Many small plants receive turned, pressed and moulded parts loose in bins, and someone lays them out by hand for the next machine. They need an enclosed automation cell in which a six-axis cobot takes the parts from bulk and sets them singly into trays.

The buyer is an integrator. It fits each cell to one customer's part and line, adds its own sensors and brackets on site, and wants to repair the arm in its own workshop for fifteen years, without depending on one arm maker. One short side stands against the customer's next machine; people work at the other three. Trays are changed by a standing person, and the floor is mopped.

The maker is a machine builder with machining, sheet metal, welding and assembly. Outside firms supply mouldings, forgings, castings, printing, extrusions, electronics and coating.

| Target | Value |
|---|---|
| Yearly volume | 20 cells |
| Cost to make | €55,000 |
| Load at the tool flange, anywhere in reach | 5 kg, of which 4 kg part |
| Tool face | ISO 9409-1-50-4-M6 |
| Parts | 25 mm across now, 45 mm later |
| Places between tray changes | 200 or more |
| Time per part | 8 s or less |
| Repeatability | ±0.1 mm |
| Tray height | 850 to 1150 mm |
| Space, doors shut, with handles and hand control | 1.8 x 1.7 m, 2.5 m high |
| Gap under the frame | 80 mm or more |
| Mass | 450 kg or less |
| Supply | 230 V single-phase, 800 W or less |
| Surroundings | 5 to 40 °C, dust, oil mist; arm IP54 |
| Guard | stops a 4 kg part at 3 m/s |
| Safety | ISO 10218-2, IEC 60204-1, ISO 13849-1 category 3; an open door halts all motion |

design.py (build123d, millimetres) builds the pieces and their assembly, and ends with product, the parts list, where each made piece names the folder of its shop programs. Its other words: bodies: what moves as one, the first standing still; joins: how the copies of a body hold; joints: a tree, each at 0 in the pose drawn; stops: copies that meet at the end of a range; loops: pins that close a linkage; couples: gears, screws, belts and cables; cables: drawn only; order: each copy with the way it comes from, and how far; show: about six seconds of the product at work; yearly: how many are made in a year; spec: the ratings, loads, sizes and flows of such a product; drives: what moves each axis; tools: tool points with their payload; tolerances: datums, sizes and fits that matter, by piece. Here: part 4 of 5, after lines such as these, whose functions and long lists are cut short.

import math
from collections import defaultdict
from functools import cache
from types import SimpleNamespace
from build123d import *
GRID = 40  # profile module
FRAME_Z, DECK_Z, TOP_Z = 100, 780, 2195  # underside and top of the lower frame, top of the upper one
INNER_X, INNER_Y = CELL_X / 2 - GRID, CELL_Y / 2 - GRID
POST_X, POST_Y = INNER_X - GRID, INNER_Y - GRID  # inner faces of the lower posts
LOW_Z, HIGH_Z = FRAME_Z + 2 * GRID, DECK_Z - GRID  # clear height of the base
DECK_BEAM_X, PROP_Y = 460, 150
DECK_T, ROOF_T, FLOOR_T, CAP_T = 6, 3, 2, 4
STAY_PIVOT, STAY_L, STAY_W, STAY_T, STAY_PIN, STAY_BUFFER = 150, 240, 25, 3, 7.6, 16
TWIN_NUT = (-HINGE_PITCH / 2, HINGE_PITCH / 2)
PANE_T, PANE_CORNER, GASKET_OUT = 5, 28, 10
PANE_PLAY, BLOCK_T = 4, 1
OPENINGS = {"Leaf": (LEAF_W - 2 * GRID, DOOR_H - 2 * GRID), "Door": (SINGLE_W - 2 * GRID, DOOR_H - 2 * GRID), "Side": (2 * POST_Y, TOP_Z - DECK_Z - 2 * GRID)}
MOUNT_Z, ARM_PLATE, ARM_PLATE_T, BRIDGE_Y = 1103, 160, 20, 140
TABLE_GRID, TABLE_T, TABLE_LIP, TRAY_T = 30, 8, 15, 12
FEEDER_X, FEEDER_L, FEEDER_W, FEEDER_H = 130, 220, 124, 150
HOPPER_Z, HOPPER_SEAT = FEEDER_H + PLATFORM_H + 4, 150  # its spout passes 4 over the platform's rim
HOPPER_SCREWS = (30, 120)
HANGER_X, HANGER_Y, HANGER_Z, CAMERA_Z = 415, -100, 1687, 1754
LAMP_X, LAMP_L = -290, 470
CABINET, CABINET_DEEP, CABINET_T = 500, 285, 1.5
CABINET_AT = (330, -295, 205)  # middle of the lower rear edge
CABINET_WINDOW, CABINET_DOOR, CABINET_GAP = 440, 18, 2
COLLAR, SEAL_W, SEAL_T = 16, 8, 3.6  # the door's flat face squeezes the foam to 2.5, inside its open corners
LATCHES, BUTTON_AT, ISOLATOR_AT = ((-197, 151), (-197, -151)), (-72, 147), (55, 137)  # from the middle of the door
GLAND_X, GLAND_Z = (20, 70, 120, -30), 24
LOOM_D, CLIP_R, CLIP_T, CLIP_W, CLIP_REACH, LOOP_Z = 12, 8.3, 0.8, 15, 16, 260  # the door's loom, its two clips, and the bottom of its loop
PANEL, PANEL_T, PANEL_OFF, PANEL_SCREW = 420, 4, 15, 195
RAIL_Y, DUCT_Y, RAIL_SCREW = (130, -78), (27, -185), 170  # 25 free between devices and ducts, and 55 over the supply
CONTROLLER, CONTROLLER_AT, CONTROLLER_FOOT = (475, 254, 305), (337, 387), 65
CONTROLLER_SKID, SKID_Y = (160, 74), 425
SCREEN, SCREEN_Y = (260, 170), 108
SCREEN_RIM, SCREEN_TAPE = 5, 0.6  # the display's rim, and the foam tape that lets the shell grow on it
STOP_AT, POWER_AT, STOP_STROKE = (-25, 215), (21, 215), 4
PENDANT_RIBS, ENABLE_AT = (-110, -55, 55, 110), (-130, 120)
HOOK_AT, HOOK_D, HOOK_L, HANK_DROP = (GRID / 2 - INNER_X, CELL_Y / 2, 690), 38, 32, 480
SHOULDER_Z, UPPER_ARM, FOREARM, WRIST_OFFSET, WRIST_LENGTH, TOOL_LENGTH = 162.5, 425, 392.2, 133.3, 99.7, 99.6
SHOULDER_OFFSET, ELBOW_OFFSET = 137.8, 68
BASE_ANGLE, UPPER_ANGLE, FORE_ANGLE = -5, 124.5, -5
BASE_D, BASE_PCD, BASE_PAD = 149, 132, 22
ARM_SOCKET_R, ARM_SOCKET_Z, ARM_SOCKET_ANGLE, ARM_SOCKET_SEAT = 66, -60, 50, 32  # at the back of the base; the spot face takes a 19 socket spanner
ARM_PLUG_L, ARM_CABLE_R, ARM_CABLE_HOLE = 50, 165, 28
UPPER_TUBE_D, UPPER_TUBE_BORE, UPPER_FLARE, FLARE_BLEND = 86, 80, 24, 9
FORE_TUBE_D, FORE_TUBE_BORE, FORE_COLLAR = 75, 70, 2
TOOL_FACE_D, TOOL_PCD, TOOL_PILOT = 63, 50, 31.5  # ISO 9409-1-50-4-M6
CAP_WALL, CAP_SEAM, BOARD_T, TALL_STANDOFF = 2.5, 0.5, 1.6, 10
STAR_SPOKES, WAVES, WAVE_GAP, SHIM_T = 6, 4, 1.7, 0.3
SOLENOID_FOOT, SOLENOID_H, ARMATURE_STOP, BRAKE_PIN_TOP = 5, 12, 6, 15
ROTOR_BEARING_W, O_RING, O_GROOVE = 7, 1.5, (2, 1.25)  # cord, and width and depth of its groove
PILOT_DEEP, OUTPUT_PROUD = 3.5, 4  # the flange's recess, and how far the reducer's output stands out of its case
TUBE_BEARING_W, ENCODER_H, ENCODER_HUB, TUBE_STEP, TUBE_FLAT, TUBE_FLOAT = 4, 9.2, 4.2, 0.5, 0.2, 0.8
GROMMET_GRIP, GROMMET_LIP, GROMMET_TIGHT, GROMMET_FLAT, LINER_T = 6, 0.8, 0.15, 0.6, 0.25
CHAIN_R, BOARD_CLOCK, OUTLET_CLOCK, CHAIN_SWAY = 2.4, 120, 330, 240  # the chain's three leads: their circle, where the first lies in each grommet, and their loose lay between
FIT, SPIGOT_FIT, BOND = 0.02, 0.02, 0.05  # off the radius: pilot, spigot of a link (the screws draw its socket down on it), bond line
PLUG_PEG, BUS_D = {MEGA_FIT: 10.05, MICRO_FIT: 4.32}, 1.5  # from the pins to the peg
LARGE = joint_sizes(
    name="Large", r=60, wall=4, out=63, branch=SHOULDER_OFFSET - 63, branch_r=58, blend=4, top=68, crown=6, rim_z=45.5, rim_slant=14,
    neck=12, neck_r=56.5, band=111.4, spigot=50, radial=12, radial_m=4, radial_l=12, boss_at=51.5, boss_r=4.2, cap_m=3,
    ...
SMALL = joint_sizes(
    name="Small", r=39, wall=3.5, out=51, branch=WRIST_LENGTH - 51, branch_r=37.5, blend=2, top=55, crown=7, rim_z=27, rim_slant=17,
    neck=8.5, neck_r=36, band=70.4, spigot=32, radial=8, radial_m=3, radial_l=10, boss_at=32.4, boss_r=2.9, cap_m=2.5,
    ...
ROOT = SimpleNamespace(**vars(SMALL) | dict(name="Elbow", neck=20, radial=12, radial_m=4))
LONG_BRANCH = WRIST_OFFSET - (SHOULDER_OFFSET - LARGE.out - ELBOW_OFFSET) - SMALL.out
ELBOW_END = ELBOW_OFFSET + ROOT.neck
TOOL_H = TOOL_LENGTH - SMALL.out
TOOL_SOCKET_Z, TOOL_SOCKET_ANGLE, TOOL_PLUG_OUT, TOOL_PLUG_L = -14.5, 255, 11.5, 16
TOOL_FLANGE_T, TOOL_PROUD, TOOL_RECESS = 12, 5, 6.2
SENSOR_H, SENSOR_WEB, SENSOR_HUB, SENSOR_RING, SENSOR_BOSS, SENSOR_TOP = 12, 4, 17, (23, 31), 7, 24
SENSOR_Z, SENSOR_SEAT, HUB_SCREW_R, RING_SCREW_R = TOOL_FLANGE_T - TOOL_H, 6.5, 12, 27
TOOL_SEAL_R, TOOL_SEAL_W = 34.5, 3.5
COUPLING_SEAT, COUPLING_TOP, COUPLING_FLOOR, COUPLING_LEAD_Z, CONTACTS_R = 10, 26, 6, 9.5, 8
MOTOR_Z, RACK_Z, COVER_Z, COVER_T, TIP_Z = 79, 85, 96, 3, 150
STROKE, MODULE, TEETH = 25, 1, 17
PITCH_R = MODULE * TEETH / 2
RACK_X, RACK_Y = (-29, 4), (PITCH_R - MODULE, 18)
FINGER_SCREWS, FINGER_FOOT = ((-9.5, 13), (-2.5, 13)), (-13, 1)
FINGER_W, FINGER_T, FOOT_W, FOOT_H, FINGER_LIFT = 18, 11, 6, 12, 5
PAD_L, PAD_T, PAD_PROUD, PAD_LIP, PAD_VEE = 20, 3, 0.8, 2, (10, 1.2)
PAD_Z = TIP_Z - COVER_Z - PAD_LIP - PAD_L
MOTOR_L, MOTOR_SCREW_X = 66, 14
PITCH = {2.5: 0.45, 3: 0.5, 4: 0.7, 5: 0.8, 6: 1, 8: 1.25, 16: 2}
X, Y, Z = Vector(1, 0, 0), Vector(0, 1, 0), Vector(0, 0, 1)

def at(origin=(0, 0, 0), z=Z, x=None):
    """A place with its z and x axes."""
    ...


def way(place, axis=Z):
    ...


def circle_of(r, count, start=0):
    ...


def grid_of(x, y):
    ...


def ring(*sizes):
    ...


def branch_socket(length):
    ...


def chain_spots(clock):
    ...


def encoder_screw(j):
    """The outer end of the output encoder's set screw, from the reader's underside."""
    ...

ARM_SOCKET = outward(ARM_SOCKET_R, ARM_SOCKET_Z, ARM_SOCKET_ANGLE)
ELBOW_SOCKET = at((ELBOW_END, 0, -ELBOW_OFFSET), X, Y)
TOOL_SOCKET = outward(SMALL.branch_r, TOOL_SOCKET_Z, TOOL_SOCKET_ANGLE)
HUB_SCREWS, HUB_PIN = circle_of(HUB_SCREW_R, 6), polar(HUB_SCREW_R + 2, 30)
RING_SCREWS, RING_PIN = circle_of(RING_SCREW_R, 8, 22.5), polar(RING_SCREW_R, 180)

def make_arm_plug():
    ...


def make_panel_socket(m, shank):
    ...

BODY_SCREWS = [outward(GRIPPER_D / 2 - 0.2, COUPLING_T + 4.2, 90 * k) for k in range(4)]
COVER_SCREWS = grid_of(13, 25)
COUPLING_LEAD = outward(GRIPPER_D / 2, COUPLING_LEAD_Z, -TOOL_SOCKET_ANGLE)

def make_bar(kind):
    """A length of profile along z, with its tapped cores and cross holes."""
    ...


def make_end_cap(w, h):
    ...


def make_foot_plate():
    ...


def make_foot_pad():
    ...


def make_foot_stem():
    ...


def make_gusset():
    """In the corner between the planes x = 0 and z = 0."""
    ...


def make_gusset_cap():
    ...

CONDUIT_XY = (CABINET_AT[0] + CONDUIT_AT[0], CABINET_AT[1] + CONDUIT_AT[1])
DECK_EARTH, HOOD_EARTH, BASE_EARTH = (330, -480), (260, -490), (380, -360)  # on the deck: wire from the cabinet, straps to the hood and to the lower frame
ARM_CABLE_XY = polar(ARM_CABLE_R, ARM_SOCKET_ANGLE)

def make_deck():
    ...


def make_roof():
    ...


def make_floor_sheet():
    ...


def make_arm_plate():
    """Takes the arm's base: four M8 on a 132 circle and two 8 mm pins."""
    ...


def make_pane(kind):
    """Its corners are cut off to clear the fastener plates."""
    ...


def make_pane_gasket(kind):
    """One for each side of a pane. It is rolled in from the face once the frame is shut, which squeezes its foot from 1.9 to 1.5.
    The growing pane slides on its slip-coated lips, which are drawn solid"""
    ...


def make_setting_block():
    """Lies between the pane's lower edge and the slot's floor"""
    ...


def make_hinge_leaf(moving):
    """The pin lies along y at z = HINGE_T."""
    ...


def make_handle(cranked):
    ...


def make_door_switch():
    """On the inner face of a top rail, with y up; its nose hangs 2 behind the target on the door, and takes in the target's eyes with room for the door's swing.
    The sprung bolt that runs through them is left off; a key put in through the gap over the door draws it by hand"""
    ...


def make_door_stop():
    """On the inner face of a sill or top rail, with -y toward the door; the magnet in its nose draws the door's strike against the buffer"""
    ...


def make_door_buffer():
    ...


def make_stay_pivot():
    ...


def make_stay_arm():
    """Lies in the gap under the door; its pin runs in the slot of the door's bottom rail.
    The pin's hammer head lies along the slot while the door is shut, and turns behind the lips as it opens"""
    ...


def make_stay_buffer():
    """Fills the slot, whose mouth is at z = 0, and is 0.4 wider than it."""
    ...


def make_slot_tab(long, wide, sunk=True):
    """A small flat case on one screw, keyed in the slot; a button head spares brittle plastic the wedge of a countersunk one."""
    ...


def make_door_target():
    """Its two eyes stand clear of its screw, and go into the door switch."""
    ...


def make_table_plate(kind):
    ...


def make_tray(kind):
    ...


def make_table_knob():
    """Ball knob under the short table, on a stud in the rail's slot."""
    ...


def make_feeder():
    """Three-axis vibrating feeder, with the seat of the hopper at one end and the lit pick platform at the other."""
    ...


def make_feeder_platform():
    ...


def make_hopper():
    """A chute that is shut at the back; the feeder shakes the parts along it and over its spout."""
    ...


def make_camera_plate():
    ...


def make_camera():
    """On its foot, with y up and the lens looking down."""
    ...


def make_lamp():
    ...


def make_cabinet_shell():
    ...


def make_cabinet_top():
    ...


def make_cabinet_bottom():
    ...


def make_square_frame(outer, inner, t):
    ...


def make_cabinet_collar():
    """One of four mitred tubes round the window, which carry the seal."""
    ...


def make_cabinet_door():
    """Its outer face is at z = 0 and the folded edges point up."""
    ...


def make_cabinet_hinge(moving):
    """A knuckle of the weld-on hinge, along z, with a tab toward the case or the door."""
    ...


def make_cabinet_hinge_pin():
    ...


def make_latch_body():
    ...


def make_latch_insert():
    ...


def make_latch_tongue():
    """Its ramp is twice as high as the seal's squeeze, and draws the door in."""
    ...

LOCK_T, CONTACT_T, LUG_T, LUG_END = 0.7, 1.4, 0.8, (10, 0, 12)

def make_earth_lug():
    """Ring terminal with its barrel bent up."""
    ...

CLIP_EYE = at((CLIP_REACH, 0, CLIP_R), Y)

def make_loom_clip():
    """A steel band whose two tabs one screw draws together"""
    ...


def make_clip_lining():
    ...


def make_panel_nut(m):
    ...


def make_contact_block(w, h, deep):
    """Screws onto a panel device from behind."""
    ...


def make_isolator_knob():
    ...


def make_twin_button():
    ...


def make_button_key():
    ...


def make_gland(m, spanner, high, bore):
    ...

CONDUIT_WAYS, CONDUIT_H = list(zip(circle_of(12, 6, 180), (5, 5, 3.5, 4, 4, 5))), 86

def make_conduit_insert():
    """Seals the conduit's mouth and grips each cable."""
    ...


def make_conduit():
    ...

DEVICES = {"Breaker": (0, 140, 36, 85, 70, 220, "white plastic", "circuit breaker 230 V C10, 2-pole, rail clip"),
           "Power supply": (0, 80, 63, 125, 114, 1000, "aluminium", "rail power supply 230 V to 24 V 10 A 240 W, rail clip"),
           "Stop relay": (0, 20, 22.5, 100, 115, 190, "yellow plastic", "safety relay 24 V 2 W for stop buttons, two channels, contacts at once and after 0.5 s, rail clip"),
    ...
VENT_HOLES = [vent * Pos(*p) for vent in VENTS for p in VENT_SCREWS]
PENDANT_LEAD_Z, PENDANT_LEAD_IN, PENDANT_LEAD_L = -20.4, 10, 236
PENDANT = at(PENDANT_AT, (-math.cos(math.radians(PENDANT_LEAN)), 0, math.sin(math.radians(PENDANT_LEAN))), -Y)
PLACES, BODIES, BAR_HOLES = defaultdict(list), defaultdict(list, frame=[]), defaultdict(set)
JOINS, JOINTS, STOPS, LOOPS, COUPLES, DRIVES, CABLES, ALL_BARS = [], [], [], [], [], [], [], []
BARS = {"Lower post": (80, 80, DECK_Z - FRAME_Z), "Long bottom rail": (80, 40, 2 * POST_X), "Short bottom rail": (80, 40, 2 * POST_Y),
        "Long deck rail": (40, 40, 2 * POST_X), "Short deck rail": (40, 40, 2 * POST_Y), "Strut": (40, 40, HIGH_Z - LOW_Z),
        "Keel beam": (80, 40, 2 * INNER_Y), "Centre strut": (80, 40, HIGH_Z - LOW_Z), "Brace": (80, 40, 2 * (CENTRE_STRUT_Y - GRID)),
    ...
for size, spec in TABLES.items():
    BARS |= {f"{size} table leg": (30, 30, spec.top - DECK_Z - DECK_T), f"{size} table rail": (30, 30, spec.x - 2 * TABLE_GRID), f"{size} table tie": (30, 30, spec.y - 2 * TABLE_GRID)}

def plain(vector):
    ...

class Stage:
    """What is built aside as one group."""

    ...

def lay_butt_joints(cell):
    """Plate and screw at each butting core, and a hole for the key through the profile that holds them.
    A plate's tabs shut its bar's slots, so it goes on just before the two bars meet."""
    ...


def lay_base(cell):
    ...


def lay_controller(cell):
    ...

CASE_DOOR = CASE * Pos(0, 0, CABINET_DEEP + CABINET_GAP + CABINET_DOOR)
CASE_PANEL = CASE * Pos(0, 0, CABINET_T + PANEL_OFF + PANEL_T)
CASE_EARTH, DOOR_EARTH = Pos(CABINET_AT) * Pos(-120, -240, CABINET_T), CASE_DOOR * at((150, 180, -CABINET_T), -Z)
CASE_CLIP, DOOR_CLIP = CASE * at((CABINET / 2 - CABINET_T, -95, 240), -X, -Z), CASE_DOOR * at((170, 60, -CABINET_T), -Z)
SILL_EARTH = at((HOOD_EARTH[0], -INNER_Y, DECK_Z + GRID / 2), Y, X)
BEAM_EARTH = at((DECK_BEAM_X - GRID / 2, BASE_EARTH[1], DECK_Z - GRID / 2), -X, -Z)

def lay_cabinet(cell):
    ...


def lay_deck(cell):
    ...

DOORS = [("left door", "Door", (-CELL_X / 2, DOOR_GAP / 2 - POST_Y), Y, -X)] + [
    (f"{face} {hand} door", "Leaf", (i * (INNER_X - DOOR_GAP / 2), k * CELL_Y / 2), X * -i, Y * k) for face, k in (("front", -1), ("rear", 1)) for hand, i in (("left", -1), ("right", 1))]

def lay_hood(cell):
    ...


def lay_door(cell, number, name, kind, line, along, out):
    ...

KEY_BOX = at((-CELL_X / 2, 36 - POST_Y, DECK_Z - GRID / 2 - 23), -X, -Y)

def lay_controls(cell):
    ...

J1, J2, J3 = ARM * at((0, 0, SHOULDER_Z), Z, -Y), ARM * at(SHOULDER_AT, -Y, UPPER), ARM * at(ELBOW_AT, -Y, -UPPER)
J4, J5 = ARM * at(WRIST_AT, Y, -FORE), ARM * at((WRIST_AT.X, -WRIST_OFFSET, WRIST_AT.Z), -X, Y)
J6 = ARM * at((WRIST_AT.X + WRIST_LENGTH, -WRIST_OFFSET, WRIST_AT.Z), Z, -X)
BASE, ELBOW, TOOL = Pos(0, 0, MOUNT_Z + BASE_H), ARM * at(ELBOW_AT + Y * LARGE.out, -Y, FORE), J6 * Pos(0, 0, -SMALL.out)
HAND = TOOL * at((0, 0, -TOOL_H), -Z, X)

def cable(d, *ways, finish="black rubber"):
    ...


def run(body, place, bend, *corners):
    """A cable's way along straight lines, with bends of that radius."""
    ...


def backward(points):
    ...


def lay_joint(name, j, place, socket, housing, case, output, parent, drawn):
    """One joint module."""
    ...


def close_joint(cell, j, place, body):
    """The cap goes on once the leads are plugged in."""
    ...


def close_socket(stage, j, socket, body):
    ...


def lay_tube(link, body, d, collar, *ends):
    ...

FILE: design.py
def lay_gripper(cell):
    hand, out = Stage("gripper", "tool"), way(HAND)
    hand.put("Gripper body", HAND)
    motor = hand.unit({"Gripper motor": None, "Gripper motor shaft": "pinion"}, HAND * Pos(0, 0, MOTOR_Z), -out, 90)
    hand.screws("Cap", 3, 10, [HAND * Pos(side * MOTOR_SCREW_X, 0, RACK_Z) for side in (-1, 1)])
    JOINS.append([hand.put("Pinion", HAND * Pos(0, 0, RACK_Z + 1), body="pinion"), motor[1], "glue"])  # the flat carries the torque; retaining compound takes up its play
    sides = {f"finger {k + 1}": HAND * Rot(0, 0, 180 * k) for k in range(2)}
    for (finger, side), rack in zip(sides.items(), ("First rack", "Second rack")):
        hand.put(rack, side * Pos(0, 0, RACK_Z + 0.03), body=finger)
        JOINTS.append({"name": finger, "type": "slide", "on": "tool", "moves": finger, "at": (side * Pos(0, sum(RACK_Y) / 2, RACK_Z + 5)).position, "axis": way(side, X), "range": [0, STROKE]})
        COUPLES.append({"follows": finger, "drive": "grip", "ratio": math.radians(PITCH_R), "between": [f"{rack}-1", "Pinion-1"]})
    hand.put("Gripper cover", HAND * Pos(0, 0, COVER_Z))
    hand.screws("Sunk", 3, 8, [HAND * Pos(*p, COVER_Z + COVER_T) for p in COVER_SCREWS])
    for finger, side in sides.items():
        jaw = Stage(f"{finger} with pad", finger)
        blade = jaw.put("Finger", foot := side * Pos(0, 0, COVER_Z - 0.03))
        JOINS.append([jaw.put("Finger pad", foot * Pos(0, 0, PAD_Z), -way(side, X)), blade, "glue"])
        hand.fit(jaw, out)
        STOPS.append({"joint": finger, "at": STROKE, "between": [blade, "Gripper cover-1"]})
        hand.screws("Cap", 3, 16, [side * Pos(*p, COVER_Z - 0.03 + FOOT_H) for p in FINGER_SCREWS], finger)
    JOINTS.append({"name": "grip", "type": "hinge", "on": "tool", "moves": "pinion", "at": HAND.position, "axis": -out, "range": [0, math.degrees(STROKE / PITCH_R)]})
    # Each finger: 36 mm/s, and 130 N (peak 175) after the friction of its greased guide. On oiled steel (friction 0.3) the pads hold 78 N, twice the payload's weight
    DRIVES.append({"joint": "grip", "by": motor, "rated": 3.2, "peak": 4.3, "speed": 240, "brake": True})
    adapter = Stage("gripper adapter", "tool")
    coupling = adapter.put("Gripper coupling", HAND)
    JOINS.extend([[coupling, adapter.put("Dowel 6x12", HAND * Pos(TOOL_PCD / 2, 0, -6.5), -out), "press"], [adapter.put("Small lead sleeve", HAND * COUPLING_LEAD), coupling, "press"],
                  [adapter.put("Gripper contacts", HAND), coupling, "glue"]])
    cell.fit(adapter, out)
    cell.screws("Cap", 6, 16, [HAND * Pos(*p, COUPLING_SEAT) for p in circle_of(TOOL_PCD / 2, 4, 45)], "tool", 24)
    cell.fit(hand, out)
    cell.screws("Sunk", 3, 10, [HAND * place for place in BODY_SCREWS], "tool")
    cell.put("Tool plug", TOOL * TOOL_SOCKET, body="tool")
    r, z = SMALL.branch_r + TOOL_PLUG_OUT, -TOOL_H - COUPLING_LEAD_Z
    cable(3.2, run("tool", TOOL * Rot(0, 0, TOOL_SOCKET_ANGLE), 10, (r, 0, TOOL_SOCKET_Z - TOOL_PLUG_L), (r, 0, z), (CONTACTS_R, 0, z)))  # behind the wrist


def lay_arm(cell):
    s1, s2, s3, s4, s5, s6 = (place * branch_socket(length) for place, length in zip((J1, J2, J3, J4, J5, J6), (*[LARGE.branch] * 3, SMALL.branch, LONG_BRANCH, SMALL.branch)))
    base = lay_joint("base", LARGE, J1, BASE, "Large housing", "shoulder link", "frame", "frame", BASE_ANGLE)
    shoulder = lay_joint("shoulder", LARGE, J2, s1, "Large housing", "upper arm", "shoulder link", "shoulder link", UPPER_ANGLE - 180)
    elbow = lay_joint("elbow", LARGE, J3, ELBOW, "Large housing", "upper arm", "forearm", "upper arm", FORE_ANGLE - UPPER_ANGLE)
    wrist_1 = lay_joint("wrist 1", SMALL, J4, s5, "Small housing", "forearm", "first wrist", "forearm", FORE_ANGLE - 90)
    wrist_2 = lay_joint("wrist 2", SMALL, J5, s6, "Long wrist housing", "first wrist", "second wrist", "first wrist", 90)
    wrist_3 = lay_joint("wrist 3", SMALL, J6, TOOL, "Small housing", "second wrist", "tool", "second wrist", 0)
    bend, flange = Stage("elbow bend", "forearm"), Stage("tool end", "tool")
    bend.put("Elbow", ELBOW)
    gauge, sensor = Stage("flange with sensor", "tool"), TOOL * Pos(0, 0, SENSOR_Z)
    gauge.put("Tool flange", TOOL)
    gauge.put("Force sensor", sensor)
    gauge.screws("Cap", 3, 12, [sensor * Pos(*p, SENSOR_SEAT) for p in RING_SCREWS])
    JOINS.append([flange.put("Sensor housing", TOOL), flange.put("Tool seal", TOOL * Pos(0, 0, TOOL_PROUD - TOOL_H), -way(TOOL)), "press"])
    flange.fit(gauge, -way(TOOL))
    flange.screws("Cap", 4, 10, [sensor * Pos(*p, SENSOR_H + SENSOR_WEB) for p in HUB_SCREWS])
    flange.put("Tool socket", TOOL * TOOL_SOCKET)
    for k, colour in enumerate(("red", "grey", "blue"), -1):  # the socket's 24 V, bus pair and return
        cable(1.2, run("tool", TOOL * TOOL_SOCKET * Pos(0, 1.4 * k), 0, (0, 0, -7), (0, 0, SENSOR_BOSS - SMALL.branch_r)), finish=f"{colour} plastic")
    cell.put("Arm base", BASE)
    cell.screws("Cap", 8, 40, [Pos(*p, MOUNT_Z + BASE_PAD) for p in circle_of(BASE_PCD / 2, 4)])
    cell.put("Arm socket", BASE * ARM_SOCKET)  # tightened to 8 N m in its bare thread, which earths the arm, before its leads are laid
    root = ELBOW * ELBOW_SOCKET
    upper = lay_tube("Upper arm", "upper arm", UPPER_TUBE_D, UPPER_FLARE, ("Upper arm tube end", s2), ("Upper arm tube end", s3))
    fore = lay_tube("Forearm", "forearm", FORE_TUBE_D, FORE_COLLAR, ("Elbow tube end", root), ("Forearm tube end", s4 * Rot(0, 0, 180)))
    for stage, j, socket, side, body in ((base, LARGE, BASE, 1, "frame"), (shoulder, LARGE, s1, 1, "shoulder link"), (upper, LARGE, s2, 1, "upper arm"), (elbow, LARGE, s3, -1, "upper arm"),
                                         (bend, LARGE, ELBOW, -1, "forearm"), (fore, ROOT, root, 1, "forearm"), (wrist_1, SMALL, s4, -1, "forearm"),
                                         (wrist_2, SMALL, s5, -1, "first wrist"), (wrist_3, SMALL, s6, -1, "second wrist"), (flange, SMALL, TOOL, -1, "tool")):
        cell.fit(stage, way(socket) * side, 40)
        close_socket(cell, j, socket, body)
    for joint, j, place in ((base, LARGE, J1), (shoulder, LARGE, J2), (elbow, LARGE, J3), (wrist_1, SMALL, J4), (wrist_2, SMALL, J5), (wrist_3, SMALL, J6)):
        close_joint(cell, j, place, joint.body)
    cell.put("Arm plug", BASE * ARM_SOCKET)
    lay_gripper(cell)
    # The chain from board to board: 48 V, its return and the bus pair twist only between the two grommets of each cable tube, and lie still at their plugs.
    # The wrists' two-pole plugs, 9.3 over corners, pass their liners of 9.5
    for k, (colour, heavy, light) in enumerate((("red", LARGE.strand, SMALL.strand), ("black", LARGE.strand, SMALL.strand), ("grey", BUS_D, BUS_D))):
        lane, (u, v) = Pos(0, 2.2 * (k - 1)), chain_spots(OUTLET_CLOCK)[k]
        inlet = run("frame", BASE * Rot(0, 0, ARM_SOCKET_ANGLE) * lane, 25, (ARM_SOCKET_R - 14, 0, ARM_SOCKET_Z), (0, 0, ARM_SOCKET_Z), (0, 0, -30))
        knee = run("forearm", ELBOW, 40, (u, v, -20), (u, v, u - ELBOW_OFFSET), (ELBOW_END, v, u - ELBOW_OFFSET))
        last = [["tool", plain((TOOL * Pos(u, v, SENSOR_Z + SENSOR_TOP)).position), plain(-way(TOOL))]]
        for d, *ways in ((heavy, inlet, backward(base.tube[k])), (heavy, base.branch[k], backward(shoulder.tube[k])), (heavy, shoulder.branch[k], backward(elbow.branch[k])),
                         (heavy, elbow.tube[k], knee, backward(wrist_1.branch[k])), (light, wrist_1.tube[k], backward(wrist_2.branch[k])),
                         (light, wrist_2.tube[k], backward(wrist_3.branch[k])), (light, wrist_3.tube[k], last)):
            cable(d, *ways, finish=f"{colour} plastic")


def lay_wiring():
    # The cables of the cell run behind rails and posts
    here = Location()
    fixed = lambda d, *corners, **look: cable(d, run("frame", here, 3.2 * d, *corners), **look)

    def port(device, side=1, shift=0):
        row, x, _, h, deep, *_ = DEVICES[device]
        return (CASE_PANEL * Pos(x + shift, RAIL_Y[row] + side * (h / 2 - 7), deep - 16)).position

    lane, ahead = CABINET_AT[1] - 200, lambda p, y: (p.X, y, p.Z)
    for k, (a, b) in enumerate([(port("Breaker", -1), port("Power supply", -1)), (port("Power supply"), port("Fuse module")), (port("Fuse module", -1), port("Terminals", -1, 20)),
                                (port("Stop relay"), port("Terminals", 1, 30)), (port("Stop relay", -1, -7), port("Door relay", 1, 7)),
                                (port("Door relay"), port("Terminals", 1, 20)), (port("Vision computer"), port("Terminals", -1, 40)), (port("Network switch"), port("Terminals", -1, 30)),
                                (port("IO block"), port("Terminals", -1, 0)), (port("Vision computer", -1), port("Network switch", -1, 8)), (port("IO block", -1), port("Network switch", -1, -8))]):
        fixed(3, a, ahead(a, y := min(a.Y, b.Y) - 30 - k), ahead(b, y), b)
    # The door's loom: the isolator's two sheathed leads, the buttons' lead and the earth wire are clipped to door and case, and hang in a loop at the hinge.
    # It is 355 long or more between the clips, which are 230 apart round the collar with the door wide open
    hung, held = ((clip * Pos(0, 0, PANEL_OFF) * CLIP_EYE).position for clip in (DOOR_CLIP, CASE_CLIP))
    span = Vector(held.X - hung.X, held.Y - hung.Y)
    behind = lambda p, shift, deep: (CASE_DOOR * Pos(p[0] + shift, p[1], -deep)).position
    loom = ((5, behind(ISOLATOR_AT, 10, 60), 20, port("Breaker"), "black rubber"), (5, behind(ISOLATOR_AT, -10, 60), 26, port("Mains terminals", 1, 7), "black rubber"),
            (3.5, (DOOR_EARTH * Pos(0, 0, PANEL_OFF + LOCK_T) * Pos(LUG_END)).position, 16, port("Terminals", -1, -10), "green plastic"),
            (5, behind(BUTTON_AT, 0, 45), 47, port("IO block", 1, 40), "black rubber"))
    for (d, start, out, end, finish), (u, v) in zip(loom, grid_of(2.5, 2.5)):
        along, across = span.normalized() * u, Z.cross(span.normalized()) * v
        a, b, turn = hung + along + across, held - along + across, start + Y * out
        past = [(hung.X - 70, turn.Y, turn.Z)] * (d == 5)  # behind the isolator
        loop = run("frame", here, span.length / 2 - u, a, (a.X, a.Y, LOOP_Z + u), (b.X, b.Y, LOOP_Z + u), b)
        cable(d, run("cabinet door", here, 3.2 * d, start, turn, *past, a + Z * 45, a - Z * CLIP_W), loop[1:-1], run("frame", here, 3.2 * d, b - Z * CLIP_W, b + Z * 45, ahead(end, lane), end), finish=finish)
    # Mains in; to the arm's controller: mains, the stop and network lines, and the door relay's two channels
    gland_z, under = CABINET_AT[2] + GLAND_Z, LOW_Z + CONTROLLER_FOOT
    for k, start in enumerate((port("Mains terminals", -1), port("Breaker", -1, 10), port("Stop relay", -1), port("Door relay", -1, 6.7))):
        x = CABINET_AT[0] + GLAND_X[k]
        onward = [(x, CABINET_AT[1] + 65, gland_z), (x, CABINET_AT[1] + 65, FRAME_Z + 25), (x, CONTROLLER_AT[1], FRAME_Z + 25), (x, CONTROLLER_AT[1], under)]
        fixed(9, start, ahead(start, lane + 10), (x, lane + 10, gland_z), *(onward if k else [(x, CABINET_AT[1] - 14, gland_z)]))
    # Earth wires from the incoming terminal to the strip, and from there to the case's stud
    start, end = port("Mains terminals", 1, -7), port("Terminals", -1, -40)
    fixed(3.5, start, ahead(start, lane), ahead(end, lane), end, finish="green plastic")
    end = port("Terminals", -1, -20)
    cable(3.5, run("frame", CASE_EARTH * Pos(LUG_END), 12, (0, 0, PANEL_OFF + LOCK_T), (0, 0, PANEL_OFF + 28)), run("frame", here, 12, ahead(end, lane), end), finish="green plastic")
    plug = (BASE * ARM_SOCKET * Pos(0, 0, ARM_PLUG_L)).position
    fixed(9, (280, 300, under + CONTROLLER[2]), (280, 300, HIGH_Z + 10), (*ARM_CABLE_XY, HIGH_Z + 10), (*ARM_CABLE_XY, plug.Z), plug)
    # Up the conduit and over the deck: feeder and earth; then up the far post: camera, light bar, door switches
    cx, cy = CONDUIT_XY
    deck, loft = DECK_Z + DECK_T + 26, TOP_Z - 12

    def rise(start, k):
        (u, v), d = CONDUIT_WAYS[k]
        return d, start, ahead(start, lane), (cx + u, cy + v, 650), (cx + u, cy + v, deck)

    for k, (start, x) in enumerate(((port("Door relay", -1, -7), FEEDER_X + 150), (port("Network switch", 1, -8), FEEDER_X + 120))):
        fixed(*rise(start, k), (x, -200, deck), (x, 16 - FEEDER_W / 2, deck))
    lug = Vector(*DECK_EARTH, DECK_Z + DECK_T + LOCK_T) + LUG_END
    fixed(*rise(port("Terminals", -1, -30), 2), (lug.X, lug.Y, deck), lug, finish="green plastic")
    lug, end = Vector(*HOOD_EARTH, DECK_Z + DECK_T + LOCK_T) + LUG_END, (SILL_EARTH * Pos(0, 0, CONTACT_T) * Pos(LUG_END)).position
    fixed(3.5, lug, lug + Z * 26, (end.X, end.Y + 16, lug.Z + 26), end + Y * 16, end, finish="green plastic")
    lug, end = (at((*BASE_EARTH, DECK_Z - LOCK_T), -Z) * Pos(LUG_END)).position, (BEAM_EARTH * Pos(0, 0, CONTACT_T) * Pos(LUG_END)).position
    fixed(3.5, lug, (lug.X, lug.Y, end.Z), end, finish="green plastic")
    post = lambda k: [(INNER_X - 8 - 7 * k, cy + 60, deck), (INNER_X - 8 - 7 * k, INNER_Y - 8, deck), (INNER_X - 8 - 7 * k, INNER_Y - 8, loft)]
    fixed(*rise(port("Network switch", 1, 8), 5), *post(1), (INNER_X - 15, HANGER_Y + 25, loft), (HANGER_X + 20, HANGER_Y + 25, loft), (HANGER_X + 20, HANGER_Y + 25, CAMERA_Z + 80),
          (HANGER_X + 20, HANGER_Y + 60, CAMERA_Z + 55), (HANGER_X + 20, HANGER_Y + 60, CAMERA_Z + 15), (HANGER_X + 20, -14.5, CAMERA_Z + 15))
    fixed(*rise(port("Terminals", 1, 40), 3), *post(0), (INNER_X - 8, HANGER_Y + 32, loft - 10), (120, HANGER_Y + 32, loft - 10), (60, HANGER_Y + 32, TOP_Z - GRID - 14), (0, HANGER_Y, TOP_Z - GRID - 14), (LAMP_X + LAMP_L / 2, HANGER_Y, TOP_Z - GRID - 14))
    side_of = lambda k, side: (PLACES["Door switch"][k] * Pos(30 * side, 8, 14)).position
    fixed(*rise(port("Door relay", -1), 4), *post(2), side_of(4, 1))
    fixed(4, side_of(4, -1), side_of(3, 1))
    fixed(4, side_of(3, -1), (55 - INNER_X, INNER_Y - 8, loft), (8 - INNER_X, INNER_Y - 55, loft), side_of(0, 1))
    fixed(4, side_of(0, -1), (8 - INNER_X, HANGER_Y + 70, loft), (8 - INNER_X, HANGER_Y + 30, loft - 34), (8 - INNER_X, HANGER_Y - 30, loft - 34), (8 - INNER_X, HANGER_Y - 70, loft),
          (8 - INNER_X, 8 - INNER_Y, loft), side_of(1, 1))
    fixed(4, side_of(1, -1), side_of(2, 1))
    # The pendant's lead plugs into a cable to the controller; 3 m of it hang on the hook behind the post, so that the pendant reaches every door
    (x, y, z), r, top = HOOK_AT, HOOK_D / 2 + 3.2, under + CONTROLLER[2]
    tip = (PENDANT * Pos(0, -PENDANT_LEAD_L, PENDANT_LEAD_Z)).position
    hank = [(x + u * r, y + HOOK_L - 4 - 7 * k - back, v) for k in range(3) for u, back, v in ((-1, 0, z + r), (1, 0, z + r), (1, 3.5, z - HANK_DROP), (-1, 3.5, z - HANK_DROP))]
    cable(6, [["pendant", plain(tip), plain(-way(PENDANT, Y))], ["frame", (tip.X + 100, y + 50, z - 110), X]],
          run("frame", here, r - 0.5, (x - r, y + HOOK_L - 4, z - 10), *hank, (x - r, y + 7, HIGH_Z + 15), (POST_X - 130, y + 7, HIGH_Z + 15), (POST_X - 100, y + 7, HIGH_Z - 10),
              (POST_X - 60, 480, HIGH_Z - 10), (POST_X - 60, 480, top)))
    # Inside the pendant both loops of the stop button, and those of the enabling switch, go straight into the lead, past the display's board
    for side in (-2.1, -0.7, 0.7, 2.1):
        cable(1.2, run("pendant", PENDANT * Pos(side, 0, -24), 4, (STOP_AT[0], STOP_AT[1] - 14), (STOP_AT[0], 60), (0, 30), (0, PENDANT_LEAD_IN)), finish="yellow plastic")
    x, y = ENABLE_AT
    cable(2.5, run("pendant", PENDANT, 8, (x, y - 6, -20), (x, y - 25, -16.5), (x, 40, -16.5), (-2, 40, -16.5), (-2, PENDANT_LEAD_IN, -18)), finish="yellow plastic")
    x, y = POWER_AT
    for side in (-1.5, 1.5):
        cable(1.2, run("pendant", PENDANT * Pos(x + side, 0), 4, (0, y - 6, -12), (0, y - 10, -12), (0, y - 20, -16), (0, SCREEN_Y + 50, -16)), finish="red plastic")
    cable(3, run("pendant", PENDANT * Pos(2, 0), 10, (0, PENDANT_LEAD_IN, -18), (0, 25, -18), (0, 40, -16), (0, SCREEN_Y - 50, -16)))  # the display's supply and data
    # Key switch, behind the rails to the controller
    key = KEY_BOX.position - Z * 3
    fixed(4, key, (-DECK_BEAM_X, key.Y, key.Z), (-DECK_BEAM_X, 400, key.Z), (450, 400, key.Z), (450, 400, top))


CELL = Stage("cell")
lay_base(CELL)
lay_controller(CELL)
lay_cabinet(CELL)
lay_deck(CELL)
lay_arm(CELL)
lay_hood(CELL)
for count, entry in enumerate(DOORS, 1):
    lay_door(CELL, count, *entry)
lay_controls(CELL)
lay_butt_joints(CELL)
lay_wiring()


def pose_at(x, y, z, turn=0, lean=0, opening=0):
    """The joint values that bring the finger tips to that point."""
    out = math.sqrt(x * x + y * y - WRIST_OFFSET ** 2)
    u, v = out - WRIST_LENGTH, z + TIP_Z + TOOL_LENGTH - MOUNT_Z - SHOULDER_Z
    span = math.hypot(u, v)
    corner = lambda a, b: math.degrees(math.acos((a * a + span * span - b * b) / (2 * a * span)))
    upper, fore = math.degrees(math.atan2(v, u)) + corner(UPPER_ARM, FOREARM) - UPPER_ANGLE, math.degrees(math.atan2(v, u)) - corner(FOREARM, UPPER_ARM) - FORE_ANGLE
    return {"base": math.degrees(math.atan2(y, x) + math.atan2(WRIST_OFFSET, out)) - BASE_ANGLE, "shoulder": upper, "elbow": fore - upper, "wrist 1": fore, "wrist 2": lean, "wrist 3": turn,
            "grip": math.degrees(opening / 2 / PITCH_R)}


# ======== Parts list
PIECES = {}
FRAME_FINISH, ARM_GREY, ARM_METAL, BLUE, CASE_GREY = "#c2b4a6 anodised aluminium", "#7d7f82 paint", "aluminium", "#7db4e0 plastic", "#b4b5b6 paint"


def made(material, finish, *names):
    PIECES.update({name: {"folder": name.lower().replace(" ", "_"), "material": material, "finish": finish} for name in names})


def thread(d, start, end, male=False, pitch=None):
    return {"male": male, "d": d, "pitch": pitch or PITCH[d], "from": plain(start), "to": plain(end)}


def tapped(d, spots, start, end):
    return [thread(d, (*p[:2], start), (*p[:2], end)) for p in spots]


def bought(sold_as, *parts):
    for name, material, finish, grams, *threads in parts:
        PIECES[name] = {"bought": sold_as, "material": material, "finish": finish, "grams": grams, **({"threads": threads} if threads else {})}


def list_made():
    for kind in BARS:
        made("aluminium 6063-T6", "aluminium" if "table" in kind or kind.startswith(("Pedestal", "Camera")) else FRAME_FINISH, kind)
    made("aluminium 6063-T6", "black paint", "Straight handle", "Cranked handle")
    made("PC", "clear", *(f"{kind} pane" for kind in OPENINGS))
    made("mild steel S235", "black paint", "Foot plate")
    made("aluminium 5052-H32", "aluminium", "Deck", "Floor sheet")
    made("aluminium 5052-H32", "#2a2c2e paint", "Roof")
    made("aluminium 5052-H32", "#2a2c2e anodised aluminium", "Long table plate", "Short table plate")
    made("aluminium 6061-T6", "#4d565e anodised aluminium", "Camera plate", "Gripper coupling")
    made("acetal (POM)", "#6b757d plastic", "Long table tray", "Short table tray")
    made("steel DC01", CASE_GREY, "Cabinet shell", "Cabinet top", "Cabinet bottom", "Cabinet front", "Cabinet door")
    made("mild steel S235", CASE_GREY, "Cabinet collar")
    made("structural steel S355", "#808182 paint", "Pendant bracket")  # S355MC, which bends at one thickness
    made("galvanised steel DX51D", "zinc steel", "Mounting panel")
    made("stainless steel 304", "stainless steel", "Hopper")
    made("stainless spring steel 301", "stainless steel", "Large brake star", "Small brake star")
    made("PA12", BLUE, "Large cap", "Small cap", "Pendant front")
    made("PA12", "#aab0bd plastic", "Pendant back")
    made("aluminium 7075-T6", "#33383d anodised aluminium", "Finger")
    made("aluminium A356", ARM_GREY, "Large housing", "Small housing", "Long wrist housing", "Elbow")
    made("aluminium 6061-T6", ARM_METAL, "Arm plate", "Arm base", "Upper arm tube", "Upper arm tube end", "Forearm tube", "Forearm tube end", "Elbow tube end", "Sensor housing", "Tool flange",
         *(f"{size} {part}" for size in ("Large", "Small") for part in ("motor can", "cable tube")))
    made("aluminium 7075-T6", ARM_METAL, *(f"{size} {part}" for size in ("Large", "Small") for part in ("rotor shaft", "output flange")))
    made("foam", "#5f8fb5 rubber", "Large cap gasket", "Small cap gasket")
    made("aluminium 6061-T6", "#141414 anodised aluminium", "Gripper body", "Gripper cover")
    made("alloy steel 42CrMo4", "steel", "Pinion")
    made("phosphor bronze", "bronze", "Large brake disc", "Small brake disc")
    made("FR4", "green", "Large drive board", "Small drive board")
    made("brass C360", "brass", "First rack", "Second rack")

def list_bought():
    for name in PLACES:
        head, _, size = name.partition(" screw ")
        if size:
            PIECES[name] = {"bought": f"{dict(Cap='ISO4762', Button='ISO7380', Sunk='ISO10642', Set='ISO4026')[head]} {size}", "finish": "blackened steel" if head == "Cap" else "zinc steel"}
    PIECES.update({"Washer M8": {"bought": "ISO7089 M8"}, "Insert M3": {"bought": "INSERT M3x6"}, "Insert M4": {"bought": "INSERT M4x8"}})
    PIECES.update({f"Dowel {size}": {"bought": f"ISO2338 {size}"} for size in ("4x8", "6x12", "8x12", "8x16")})
    for j, gear, gear_g, motor, motor_g, bearing_g, small_g in (
            (LARGE, "25, 100 to 1, 67 N m, bore 29", (1428, 420, 200), "85 x 13, bore 51, 48 V, 1.4 N m, peak 3.9 N m, 0.11 N m/A, 3000 rpm", (335, 120), (34, 18), 2),
            (SMALL, "14, 100 to 1, 7.8 N m, bore 14", (483, 142, 68), "50 x 8, bore 26, 48 V, 0.25 N m, peak 0.7 N m, 0.086 N m/A, 5000 rpm", (85, 33), (15, 7), 1)):
        size = j.name
        bought(f"strain wave reducer, hollow unit {gear}, output pilot {j.out_d} x {OUTPUT_PROUD}", (f"{size} reducer body", "alloy steel", "grey steel", gear_g[0]),
               (f"{size} reducer output", "bearing steel", "bright steel", gear_g[1], *tapped(j.gear_m, circle_of(j.out_pcd / 2, j.gear_n), j.gear_out, j.gear_out - 1.5 * j.gear_m)),
               (f"{size} wave generator", "alloy steel", "bright steel", gear_g[2], *tapped(3, circle_of(j.in_pcd / 2, 6), j.gear_in, j.gear_in + 4.5)))
        bought(f"frameless torque motor {motor}", (f"{size} stator", "laminated silicon steel and copper", "copper", motor_g[0]), (f"{size} rotor", "steel ring with neodymium magnets", "nickel", motor_g[1]))
        bought(f"thin section ball bearing {j.bearing[0]} x {j.bearing[1]} x {ROTOR_BEARING_W}, radial, sealed, clearance C4", (f"{size} bearing outer ring", "bearing steel", "steel", bearing_g[0]),
               (f"{size} bearing inner ring", "bearing steel", "steel", bearing_g[1]))
        bought(f"O-ring {j.bearing[1]} x {O_RING}, NBR 70", (f"{size} bearing O-ring", "rubber NBR", "black rubber", 0.25 * small_g))
        bought(f"brake solenoid {j.solenoid_d} x {SOLENOID_H} with sprung pin, 48 V pulsed, 0.5 W holding, coil 48 ohm, pull {j.pull} N at {j.stroke} stroke, spring {j.pin_spring} N",
               (f"{size} brake solenoid", "steel", "blackened steel", 9 * small_g), (f"{size} brake pin", "hardened steel", "steel", small_g))
        bought(f"magnetic encoder ring {2 * j.ring[1]} on steel hub with six holes, axial, 16384 steps", (f"{size} motor encoder", "steel", "blackened steel", 9 * small_g ** 2))
        bought(f"wave spring washer {' x '.join(map(str, j.wave))}, {WAVES} waves, free height {j.wave_free}, {j.wave_force} N at {WAVE_GAP}", (f"{size} wave washer", "spring steel", "bright steel", 0.9 * small_g ** 2))
        PIECES[f"{size} wave washer"]["flexible"] = True
        bought(f"shim ring {j.wave[1]} x {2 * j.ring[1]} x {SHIM_T}, from a set of 0.1 to 0.5", (f"{size} brake shim", "spring steel", "bright steel", 0.4 * small_g ** 2))
        bought(f"slit strain relief grommet for three leads, for a D-hole of {j.board_hole}", (f"{size} board grommet", "silicone rubber", "black rubber", 0.6 * small_g))
        bought(f"slit strain relief grommet for three leads, for a bore of {j.tube[1] - 2 * LINER_T}", (f"{size} tube grommet", "silicone rubber", "black rubber", 0.7 * small_g ** 2))
        bought(f"thin-wall PTFE sleeving {j.tube[1]} x {LINER_T}, cut to {j.tube_l:.0f}, one end flared", (f"{size} tube liner", "PTFE", "white plastic", 2 * small_g))
        bought(f"magnetic encoder ring on hub for a set screw, bore {j.tube[0]}, absolute 19 bit",
               (f"{size} output encoder", "steel", "blackened steel", 14 * small_g, thread(2.5, encoder_screw(j).position, (encoder_screw(j) * Pos(0, 0, -3.8)).position)))
        bought(f"thin section ball bearing {j.tube[0]} x {j.tube_bearing} x {TUBE_BEARING_W}, radial, sealed", (f"{size} tube bearing outer ring", "bearing steel", "steel", 2.2 * small_g),
               (f"{size} tube bearing inner ring", "bearing steel", "steel", 1.2 * small_g))
        bought(f"twin encoder read head on a carrier with bearing seat {j.tube_bearing}, 3.3 V 0.3 W, SPI", (f"{size} encoder reader", "aluminium", "green plastic", 4 * small_g))
        bought(f"rotary lip seal {2 * j.spigot + 4} x {2 * j.skirt} x 4.5, NBR, turned to size", (f"{size} joint seal", "rubber NBR", "black rubber", 3 * small_g))
        bought(f"silicone grommet sleeve {j.sleeve} x {j.sleeve - 1.5} x 4", (f"{size} lead sleeve", "silicone", "black rubber", 0.1))
        bought(f"flat elastic sealing band, bore {j.band}, EPDM", (f"{size} cover band", "rubber EPDM", "black rubber", 5 * small_g))
    bought(f"flat elastic sealing band, bore {ROOT.band}, {ROOT.neck} wide, EPDM", ("Elbow cover band", "rubber EPDM", "black rubber", 12))
    bought(f"wiper lip seal {TOOL_FACE_D} x {2 * TOOL_SEAL_R:.0f} x 3, NBR", ("Tool seal", "rubber NBR", "black rubber", 1.5))
    for name, length in (("Large standoff", LARGE.standoff), ("Standoff", SMALL.standoff), ("Tall standoff", TALL_STANDOFF)):
        bought(f"hexagon standoff M2.5 x {length}, male and female, 4.5 across flats",
               (name, "brass", "brass", 0.15 * length, thread(2.5, (0, 0, 0), (0, 0, -4.2), True), *tapped(2.5, [(0, 0)], length, length - 4.5)))
    shank = lambda m, length, pitch=1.5: thread(m, (0, 0, 0), (0, 0, -length), True, pitch)
    nut = lambda m, length, pitch=1.5: thread(m, (0, 0, 0), (0, 0, length), False, pitch)
    coupled = lambda m, pitch, male: thread(m, (0, 0, m / 4), (0, 0, 0.7 * m), male, pitch)
    bought("circular connector M16, 48 V 16 A, bus and earth on its shell, keyed, panel socket with leads", ("Arm socket", "brass", "nickel", 30, shank(16, 14), coupled(16, 1.5, True)))
    bought("circular connector M16, 48 V 16 A, bus and earth, keyed, cable plug", ("Arm plug", "brass", "nickel", 45, coupled(16, 1.5, False)))
    bought("circular connector M8, 8 pins, keyed, panel socket, 30 V 1.5 A", ("Tool socket", "brass", "nickel", 5, shank(8, 7, 1), coupled(8, 1, True)))
    bought("circular connector M8, 8 pins, keyed, angled cable plug, 30 V 1.5 A", ("Tool plug", "PA6", "black plastic", 4, coupled(8, 1, False)))
    bought("block of four sprung contact pins, 30 V 2 A", ("Gripper contacts", "PBT", "black plastic", 3))
    bought(f"fingertip pad {FINGER_W} x {PAD_L} x {PAD_T} with V-groove, NBR 70 Shore A", ("Finger pad", "rubber NBR", "black rubber", 1.2))
    bought("six-axis force and torque sensor 62 x 12, overload 40 N m, with tool I/O, 48 V to 24 V 1.5 A", ("Force sensor", "aluminium", "aluminium", 65, *tapped(4, HUB_SCREWS, SENSOR_H, SENSOR_H - 7.5)))
    bought("flat brushless gear motor 36 x 66, planetary, 24 V 20 W, 3.2 N m, 40 rpm, with encoder, brake, RS-485 driver and contact pads",
           ("Gripper motor", "steel", "steel", 260, *tapped(3, [(-MOTOR_SCREW_X, 0), (MOTOR_SCREW_X, 0)], 0, -6)), ("Gripper motor shaft", "steel", "steel", 6))
    for name, m, holes, thick, grams in (("Slot nut M6", 6, (0,), 6.4, 10), ("Slot nut M8", 8, (0,), 6.4, 9), ("Low slot nut M6", 6, (0,), 4, 6), ("Twin slot nut M6", 6, TWIN_NUT, 6.4, 26)):
        bought(f"T-slot nut with sprung ball for slot 8, {len(holes)} x M{m}, {thick} thick", (name, "mild steel", "zinc steel", grams, *tapped(m, [(x, 0) for x in holes], 1.2, -thick)))
    for grid, grams in ((GRID, 14), (TABLE_GRID, 7)):
        bought(f"toothed fastener plate with two tabs for profile {grid}, slot 8, conducting", (f"Fastener plate {grid}", "steel", "zinc steel", grams))
    bought(f"slit rubber grommet {ARM_CABLE_HOLE} x 9.2 x {DECK_T}", ("Arm cable sleeve", "rubber EPDM", "black rubber", 4))
    bought("hammer nut M6 for slot 8", ("Hammer nut M6", "mild steel", "zinc steel", 3, *tapped(6, [(0, 0)], 3, -4)))
    for m, pitch in ((12, 1), (20, 1.5), (22, 1.5), (50, 1.5)):
        bought(f"panel lock nut M{m} x {pitch}", (f"Panel nut M{m}", "brass", "nickel", m / 2, nut(m, 5, pitch)))
    bought("levelling foot M16 x 100, base 100, 1000 kg", ("Foot stem", "zinc steel", "zinc steel", 230, thread(16, (0, 0, 54), (0, 0, 130), True)), ("Foot pad", "zinc", "light grey paint", 420))
    bought("profile angle bracket 40 x 40, die-cast", ("Gusset", "zinc", "#b3b1cb paint", 90))
    bought("clip-on cap for angle bracket 40 x 40", ("Gusset cap", "PA6", "black plastic", 8))
    bought("profile end cap 160 x 40", ("Pedestal cap", "PA6", "black plastic", 28))
    bought("profile end cap 80 x 40", ("Hanger cap", "PA6", "black plastic", 14))
    bought("profile hinge 80 x 48, die-cast", ("Hinge post leaf", "zinc", "light grey paint", 85), ("Hinge door leaf", "zinc", "light grey paint", 75))
    for kind, (w, h) in OPENINGS.items():
        bought(f"roll-in glazing band for slot 8 and 5 mm panes, EPDM, slip-coated, {2 * (w + h):.0f} long", (f"{kind} gasket band", "rubber EPDM", "black rubber", 0.15 * (w + h)))
    bought(f"self-adhesive glazing block 100 x {PANE_T} x {BLOCK_T}, EPDM", ("Setting block", "rubber EPDM", "black rubber", 0.6))
    bought("coded safety switch with sprung door lock 1000 N, 24 V 1 W, 2 W more to release, two channels that close only when locked, bolt blocked while the door is open, release by 3 mm key",
           ("Door switch", "PBT", "yellow plastic", 220))
    bought("door stop for slot 8 with rubber buffer and magnetic catch, 30 N", ("Door stop", "zinc", "black paint", 170), ("Door buffer", "rubber NBR", "black rubber", 3))
    bought("steel strike for a magnetic catch, for slot 8", ("Door strike", "mild steel", "blackened steel", 50))
    bought(f"concealed door stay {STAY_L} for slot 8, with hammer head and stud M6", ("Stay pivot", "stainless steel", "stainless steel", 6, shank(6, 10, 1)), ("Stay arm", "stainless steel", "stainless steel", 157))
    bought(f"rubber stop block for slot 8, {STAY_BUFFER} long", ("Stay buffer", "rubber NBR", "black rubber", 3))
    bought("coded target with two eyes for safety switch with lock", ("Door target", "zinc", "light grey paint", 63))
    bought("signal reflector for profile slot, yellow", ("Guard marker", "PC", "yellow plastic", 4))
    bought("ball knob 26 on stud M6", ("Table knob", "PA6", "black plastic", 25, shank(6, 8, 1)))
    bought("knob 24 with stud M6", ("Cable peg", "PA6", "black plastic", 9, shank(6, 9, 1)))
    bought("flexible vibrating feeder with hopper drive and backlight, 24 V 60 W, Ethernet", ("Feeder", "aluminium", "black paint", 6000, *tapped(4, [(x, 0) for x in HOPPER_SCREWS], HOPPER_Z, HOPPER_Z - 8)),
           ("Feeder platform", "acetal", "black plastic", 270))
    bought("GigE camera 29 x 29, 5 MP, with 25 mm lens and foot, PoE 3 W", ("Camera", "aluminium", "black paint", 190))
    bought("LED light bar 470, 24 V 12 W", ("Light bar", "aluminium", "white plastic", 450))
    bought("weld-on pin hinge 50", ("Cabinet hinge knuckle", "mild steel S235", CASE_GREY, 18), ("Cabinet hinge pin", "mild steel", "zinc steel", 8),
           ("Cabinet hinge eye", "mild steel S235", CASE_GREY, 18))
    bought("aluminium spacer 20 x 8.4 x 25", ("Cabinet spacer", "aluminium", "black paint", 17))
    bought("crimp ring terminal M6, 2.5 mm2, bent", ("Earth lug", "copper", "tin", 2))
    bought("toothed lock washer DIN 6798 A 6.4", ("Toothed lock washer", "spring steel", "zinc steel", 0.3))
    bought("serrated contact washer 6.4 x 18 x 1.4", ("Contact washer", "spring steel", "zinc steel", 2.4))
    bought("weld bush M6 x 15", ("Weld bush", "mild steel S235", CASE_GREY, 6, nut(6, PANEL_OFF, 1)))
    bought(f"rubber-lined cable clip DIN 3016, {LOOM_D} x {CLIP_W}, for M6", ("Loom clip", "mild steel", "zinc steel", 8), ("Loom clip lining", "rubber EPDM", "black rubber", 2))
    bought("self-adhesive door seal 8 x 3.6, EPDM foam", ("Cabinet seal", "foam", "black rubber", 10))
    bought("quarter-turn cabinet latch with friction detent", ("Latch body", "zinc", "grey plastic", 60, shank(22, 20)), ("Latch insert", "zinc", "grey plastic", 30), ("Latch tongue", "mild steel", "zinc steel", 15))
    bought("main isolator switch 230 V 32 A, 2-pole, lockable, with locating pegs and terminal shrouds", ("Isolator knob", "PA6", "#c8140f plastic", 110, shank(22, 12)), ("Isolator block", "PA6", "black plastic", 160, nut(22, 12)))
    bought("twin push button 22 mm with lamp, 24 V, 1 NO + 1 NC", ("Twin button", "PA6", "light grey plastic", 25, shank(22, 12)), ("Start key", "PA6", "green plastic", 1),
           ("Halt key", "PA6", "red plastic", 1), ("Button block", "PA6", "black plastic", 40, nut(22, 12)))
    bought("mains inlet 230 V 16 A, L + N + PE, locking, panel thread M20", ("Mains inlet", "PA6", "blue plastic", 25, shank(20, 14)))
    bought("dome-nut cable gland M20 x 1.5, tightened on 9 mm", ("Cable gland", "PA6", "grey plastic", 13, shank(20, 8)))
    bought("slit grommet for six cables, for a bore of 42", ("Conduit grommet", "rubber EPDM", "black rubber", 24))
    bought("cable conduit 50 with screwed end M50", ("Conduit", "PA6", "black plastic", 70, shank(50, 9)))
    bought("mounting rail EN 60715, 35 x 7.5 x 360", ("Mounting rail", "mild steel", "zinc steel", 120))
    bought("slotted wiring duct 30 x 50 x 360", ("Wiring duct", "PVC", "grey plastic", 80))
    for device, (*_, grams, finish, sold_as) in DEVICES.items():
        bought(sold_as, (device, "aluminium" if grams > 900 else "PC V0", finish, grams))
    bought("cobot controller, 230 V 570 W, with computer, safety board, 48 V 12 A supply, two safety contactors with two mirror contacts each, and brake chopper with resistor",
           ("Controller", "steel", "#9a9b9e paint", 11200, *(thread(4, hole.position, hole.position - way(hole) * 6) for hole in VENT_HOLES)),
           ("Controller skid", "PA6", "dark grey plastic", 250, *tapped(6, [(0, side * CONTROLLER_SKID[1]) for side in (-1, 1)], 0, 15)),
           ("Controller vent", "PA6", "black plastic", 150))
    bought("key switch station for set-up mode, 24 V, 2 NO", ("Key box", "PC", "#8e9090 plastic", 220))
    bought("touch display 12.1 inch with processor board, 24 V 10 W", ("Pendant screen", "glass", "#d9d9d9 plastic", 750))
    bought(f"double-sided acrylic foam tape {SCREEN_RIM} x {SCREEN_TAPE}", ("Screen tape", "foam", "black rubber", 2))
    bought("latching emergency stop button 22 mm, 30 mm head, 24 V, 2 NC, short contact block", ("Stop collar", "PA6", "yellow plastic", 8, shank(22, 13)), ("Stop button", "PA6", "#a31217 plastic", 12),
           ("Stop block", "PA6", "black plastic", 20, nut(22, 12)))
    bought("panel push button 12 mm, 24 V, 1 NO", ("Power button", "PA6", "white plastic", 5, shank(12, 14, 1)))
    bought("three-position enabling switch 12 mm, 24 V, two channels", ("Enabling switch", "PA6", "black plastic", 6, shank(12, 14, 1)))
    bought("mushroom stud 16 with thread M4", ("Pendant stud", "mild steel", "zinc steel", 8, shank(4, 7, 0.7)))
    bought(f"cable bobbin {HOOK_D} with stud M6", ("Cable hook", "PA6", "black plastic", 45, shank(6, 9, 1)))
    bought("pendant lead 250, 16 cores, with bend guard M12 and keyed plug", ("Pendant lead", "PVC", "black plastic", 30, shank(12, 10, 1)))


def socket_tolerances():
    """The bands of each socket and its spigot lie evenly about the sizes as drawn, and give the play of H7/g6."""
    sockets = {"Arm base": [(LARGE, Location())], "Large housing": [(LARGE, branch_socket(LARGE.branch))], "Elbow": [(LARGE, Location()), (ROOT, ELBOW_SOCKET)],
               "Small housing": [(SMALL, branch_socket(SMALL.branch))], "Long wrist housing": [(SMALL, branch_socket(LONG_BRANCH))], "Sensor housing": [(SMALL, Location())]}
    spigots = {"Large output flange": LARGE, "Upper arm tube end": LARGE, "Elbow tube end": ROOT, "Forearm tube end": SMALL, "Small output flange": SMALL}
    return ({name: {"features": [{"at": (place * Pos(j.spigot, 0, -j.neck / 2)).position, "size": "JS7"} for j, place in bores]} for name, bores in sockets.items()}
            | {name: {"features": [{"at": (j.spigot - SPIGOT_FIT, 0, -j.neck / 2), "size": "js6"}]} for name, j in spigots.items()})


list_made()
list_bought()
GROUPS = []
STEPS = CELL.order(GROUPS)


def copies(name, piece):
    return [place * piece for place in PLACES[name]]


if __name__ == "__main__":
    assembly = Compound(children=[
        *copies("Lower post", make_bar("Lower post")),  # Lower post
        *copies("Long bottom rail", make_bar("Long bottom rail")),  # Long bottom rail
        *copies("Short bottom rail", make_bar("Short bottom rail")),  # Short bottom rail
        *copies("Long deck rail", make_bar("Long deck rail")),  # Long deck rail
        *copies("Short deck rail", make_bar("Short deck rail")),  # Short deck rail
        *copies("Strut", make_bar("Strut")),  # Strut
        *copies("Keel beam", make_bar("Keel beam")),  # Keel beam
        *copies("Centre strut", make_bar("Centre strut")),  # Centre strut
        *copies("Brace", make_bar("Brace")),  # Brace
        *copies("Centre beam", make_bar("Centre beam")),  # Centre beam
        *copies("Deck beam", make_bar("Deck beam")),  # Deck beam
        *copies("Bearer", make_bar("Bearer")),  # Bearer
        *copies("Strut bearer", make_bar("Strut bearer")),  # Strut bearer
        *copies("Controller bearer", make_bar("Controller bearer")),  # Controller bearer
        *copies("Pedestal leg", make_bar("Pedestal leg")),  # Pedestal leg
        *copies("Pedestal top", make_bar("Pedestal top")),  # Pedestal top
        *copies("Upper post", make_bar("Upper post")),  # Upper post
        *copies("Corner post", make_bar("Corner post")),  # Corner post
        *copies("Pendant post", make_bar("Pendant post")),  # Pendant post
        *copies("Long sill", make_bar("Long sill")),  # Long sill
        *copies("Short sill", make_bar("Short sill")),  # Short sill
        *copies("Long top rail", make_bar("Long top rail")),  # Long top rail
        *copies("Right top rail", make_bar("Right top rail")),  # Right top rail
        *copies("Left top rail", make_bar("Left top rail")),  # Left top rail
        *copies("Roof beam", make_bar("Roof beam")),  # Roof beam
        *copies("Hanger", make_bar("Hanger")),  # Hanger
        *copies("Camera arm", make_bar("Camera arm")),  # Camera arm
        *copies("Hinge stile", make_bar("Hinge stile")),  # Hinge stile
        *copies("Handle stile", make_bar("Handle stile")),  # Handle stile
        *copies("Leaf rail", make_bar("Leaf rail")),  # Leaf rail
        *copies("Door rail", make_bar("Door rail")),  # Door rail
        *copies("Long table leg", make_bar("Long table leg")),  # Long table leg
        *copies("Long table rail", make_bar("Long table rail")),  # Long table rail
        *copies("Long table tie", make_bar("Long table tie")),  # Long table tie
        *copies("Short table leg", make_bar("Short table leg")),  # Short table leg
        *copies("Short table rail", make_bar("Short table rail")),  # Short table rail
        *copies("Short table tie", make_bar("Short table tie")),  # Short table tie
        *copies("Foot plate", make_foot_plate()),  # Foot plate
        *copies("Foot stem", make_foot_stem()),  # Foot stem
        *copies("Foot pad", make_foot_pad()),  # Foot pad
        *copies("Gusset", make_gusset()),  # Gusset
        *copies("Gusset cap", make_gusset_cap()),  # Gusset cap
        *copies("Pedestal cap", make_end_cap(160, 40)),  # Pedestal cap
        *copies("Hanger cap", make_end_cap(80, 40)),  # Hanger cap
        *copies("Deck", make_deck()),  # Deck
        *copies("Roof", make_roof()),  # Roof
        *copies("Floor sheet", make_floor_sheet()),  # Floor sheet
        *copies("Arm plate", make_arm_plate()),  # Arm plate
        *copies("Arm socket", make_panel_socket(16, 14)),  # Arm socket
        *copies("Arm plug", make_arm_plug()),  # Arm plug
        *copies("Leaf pane", make_pane("Leaf")),  # Leaf pane
        *copies("Door pane", make_pane("Door")),  # Door pane
        *copies("Side pane", make_pane("Side")),  # Side pane
        *copies("Leaf gasket band", make_pane_gasket("Leaf")),  # Leaf gasket band
        *copies("Door gasket band", make_pane_gasket("Door")),  # Door gasket band
        *copies("Side gasket band", make_pane_gasket("Side")),  # Side gasket band
        *copies("Setting block", make_setting_block()),  # Setting block
        *copies("Hinge post leaf", make_hinge_leaf(False)),  # Hinge post leaf
        *copies("Hinge door leaf", make_hinge_leaf(True)),  # Hinge door leaf
        *copies("Straight handle", make_handle(False)),  # Straight handle
        *copies("Cranked handle", make_handle(True)),  # Cranked handle
        *copies("Door switch", make_door_switch()),  # Door switch
        *copies("Door target", make_door_target()),  # Door target
        *copies("Door stop", make_door_stop()),  # Door stop
        *copies("Door buffer", make_door_buffer()),  # Door buffer
        *copies("Door strike", make_slot_tab(40, 24)),  # Door strike
        *copies("Stay pivot", make_stay_pivot()),  # Stay pivot
        *copies("Stay arm", make_stay_arm()),  # Stay arm
        *copies("Stay buffer", make_stay_buffer()),  # Stay buffer
        *copies("Guard marker", make_slot_tab(24, 18, False)),  # Guard marker
        *copies("Long table plate", make_table_plate("Long")),  # Long table plate
        *copies("Short table plate", make_table_plate("Short")),  # Short table plate
        *copies("Long table tray", make_tray("Long")),  # Long table tray
        *copies("Short table tray", make_tray("Short")),  # Short table tray
        *copies("Table knob", make_table_knob()),  # Table knob
        *copies("Feeder", make_feeder()),  # Feeder
        *copies("Feeder platform", make_feeder_platform()),  # Feeder platform
        *copies("Hopper", make_hopper()),  # Hopper
        *copies("Camera plate", make_camera_plate()),  # Camera plate
        *copies("Camera", make_camera()),  # Camera
        *copies("Light bar", make_lamp()),  # Light bar
        *copies("Cabinet shell", make_cabinet_shell()),  # Cabinet shell
        *copies("Cabinet top", make_cabinet_top()),  # Cabinet top
        *copies("Cabinet bottom", make_cabinet_bottom()),  # Cabinet bottom
        *copies("Cabinet front", make_square_frame(CABINET, CABINET_WINDOW, CABINET_T)),  # Cabinet front
        *copies("Cabinet collar", make_cabinet_collar()),  # Cabinet collar
        *copies("Cabinet seal", make_square_frame(CABINET_WINDOW + COLLAR + SEAL_W, CABINET_WINDOW + COLLAR - SEAL_W, SEAL_T)),  # Cabinet seal
        *copies("Cabinet door", make_cabinet_door()),  # Cabinet door
        *copies("Cabinet hinge knuckle", make_cabinet_hinge(False)),  # Cabinet hinge knuckle
        *copies("Cabinet hinge pin", make_cabinet_hinge_pin()),  # Cabinet hinge pin
        *copies("Cabinet hinge eye", make_cabinet_hinge(True)),  # Cabinet hinge eye
        *copies("Cabinet spacer", ring(4.2, 10, 0, CABINET_AT[2] - LOW_Z)),  # Cabinet spacer
        *copies("Weld bush", ring(3, 6, 0, PANEL_OFF)),  # Weld bush
        *copies("Loom clip", make_loom_clip()),  # Loom clip
        *copies("Loom clip lining", make_clip_lining()),  # Loom clip lining
        *copies("Earth lug", make_earth_lug()),  # Earth lug
        *copies("Toothed lock washer", ring(3.2, 5.5, 0, LOCK_T)),  # Toothed lock washer
        *copies("Contact washer", ring(3.2, 9, 0, CONTACT_T)),  # Contact washer
        *copies("Latch body", make_latch_body()),  # Latch body
        *copies("Latch insert", make_latch_insert()),  # Latch insert
        *copies("Latch tongue", make_latch_tongue()),  # Latch tongue
        *copies("Isolator knob", make_isolator_knob()),  # Isolator knob
        *copies("Isolator block", make_contact_block(55, 55, 58.5)),  # Isolator block
        *copies("Twin button", make_twin_button()),  # Twin button
        *copies("Start key", make_button_key()),  # Start key
        *copies("Halt key", make_button_key()),  # Halt key
        *copies("Button block", make_contact_block(30, 40, 43.5)),  # Button block
        *copies("Conduit", make_conduit()),  # Conduit
        *copies("Conduit grommet", make_conduit_insert()),  # Conduit grommet
        *copies("Mains inlet", make_panel_socket(20, 14)),  # Mains inlet
        *copies("Cable gland", make_gland(20, 25, 27, 9.1)),  # Cable gland
        *copies("Panel nut M20", make_panel_nut(20)),  # Panel nut M20
        *copies("Panel nut M12", make_panel_nut(12)),  # Panel nut M12
        *copies("Panel nut M22", make_panel_nut(22)),  # Panel nut M22
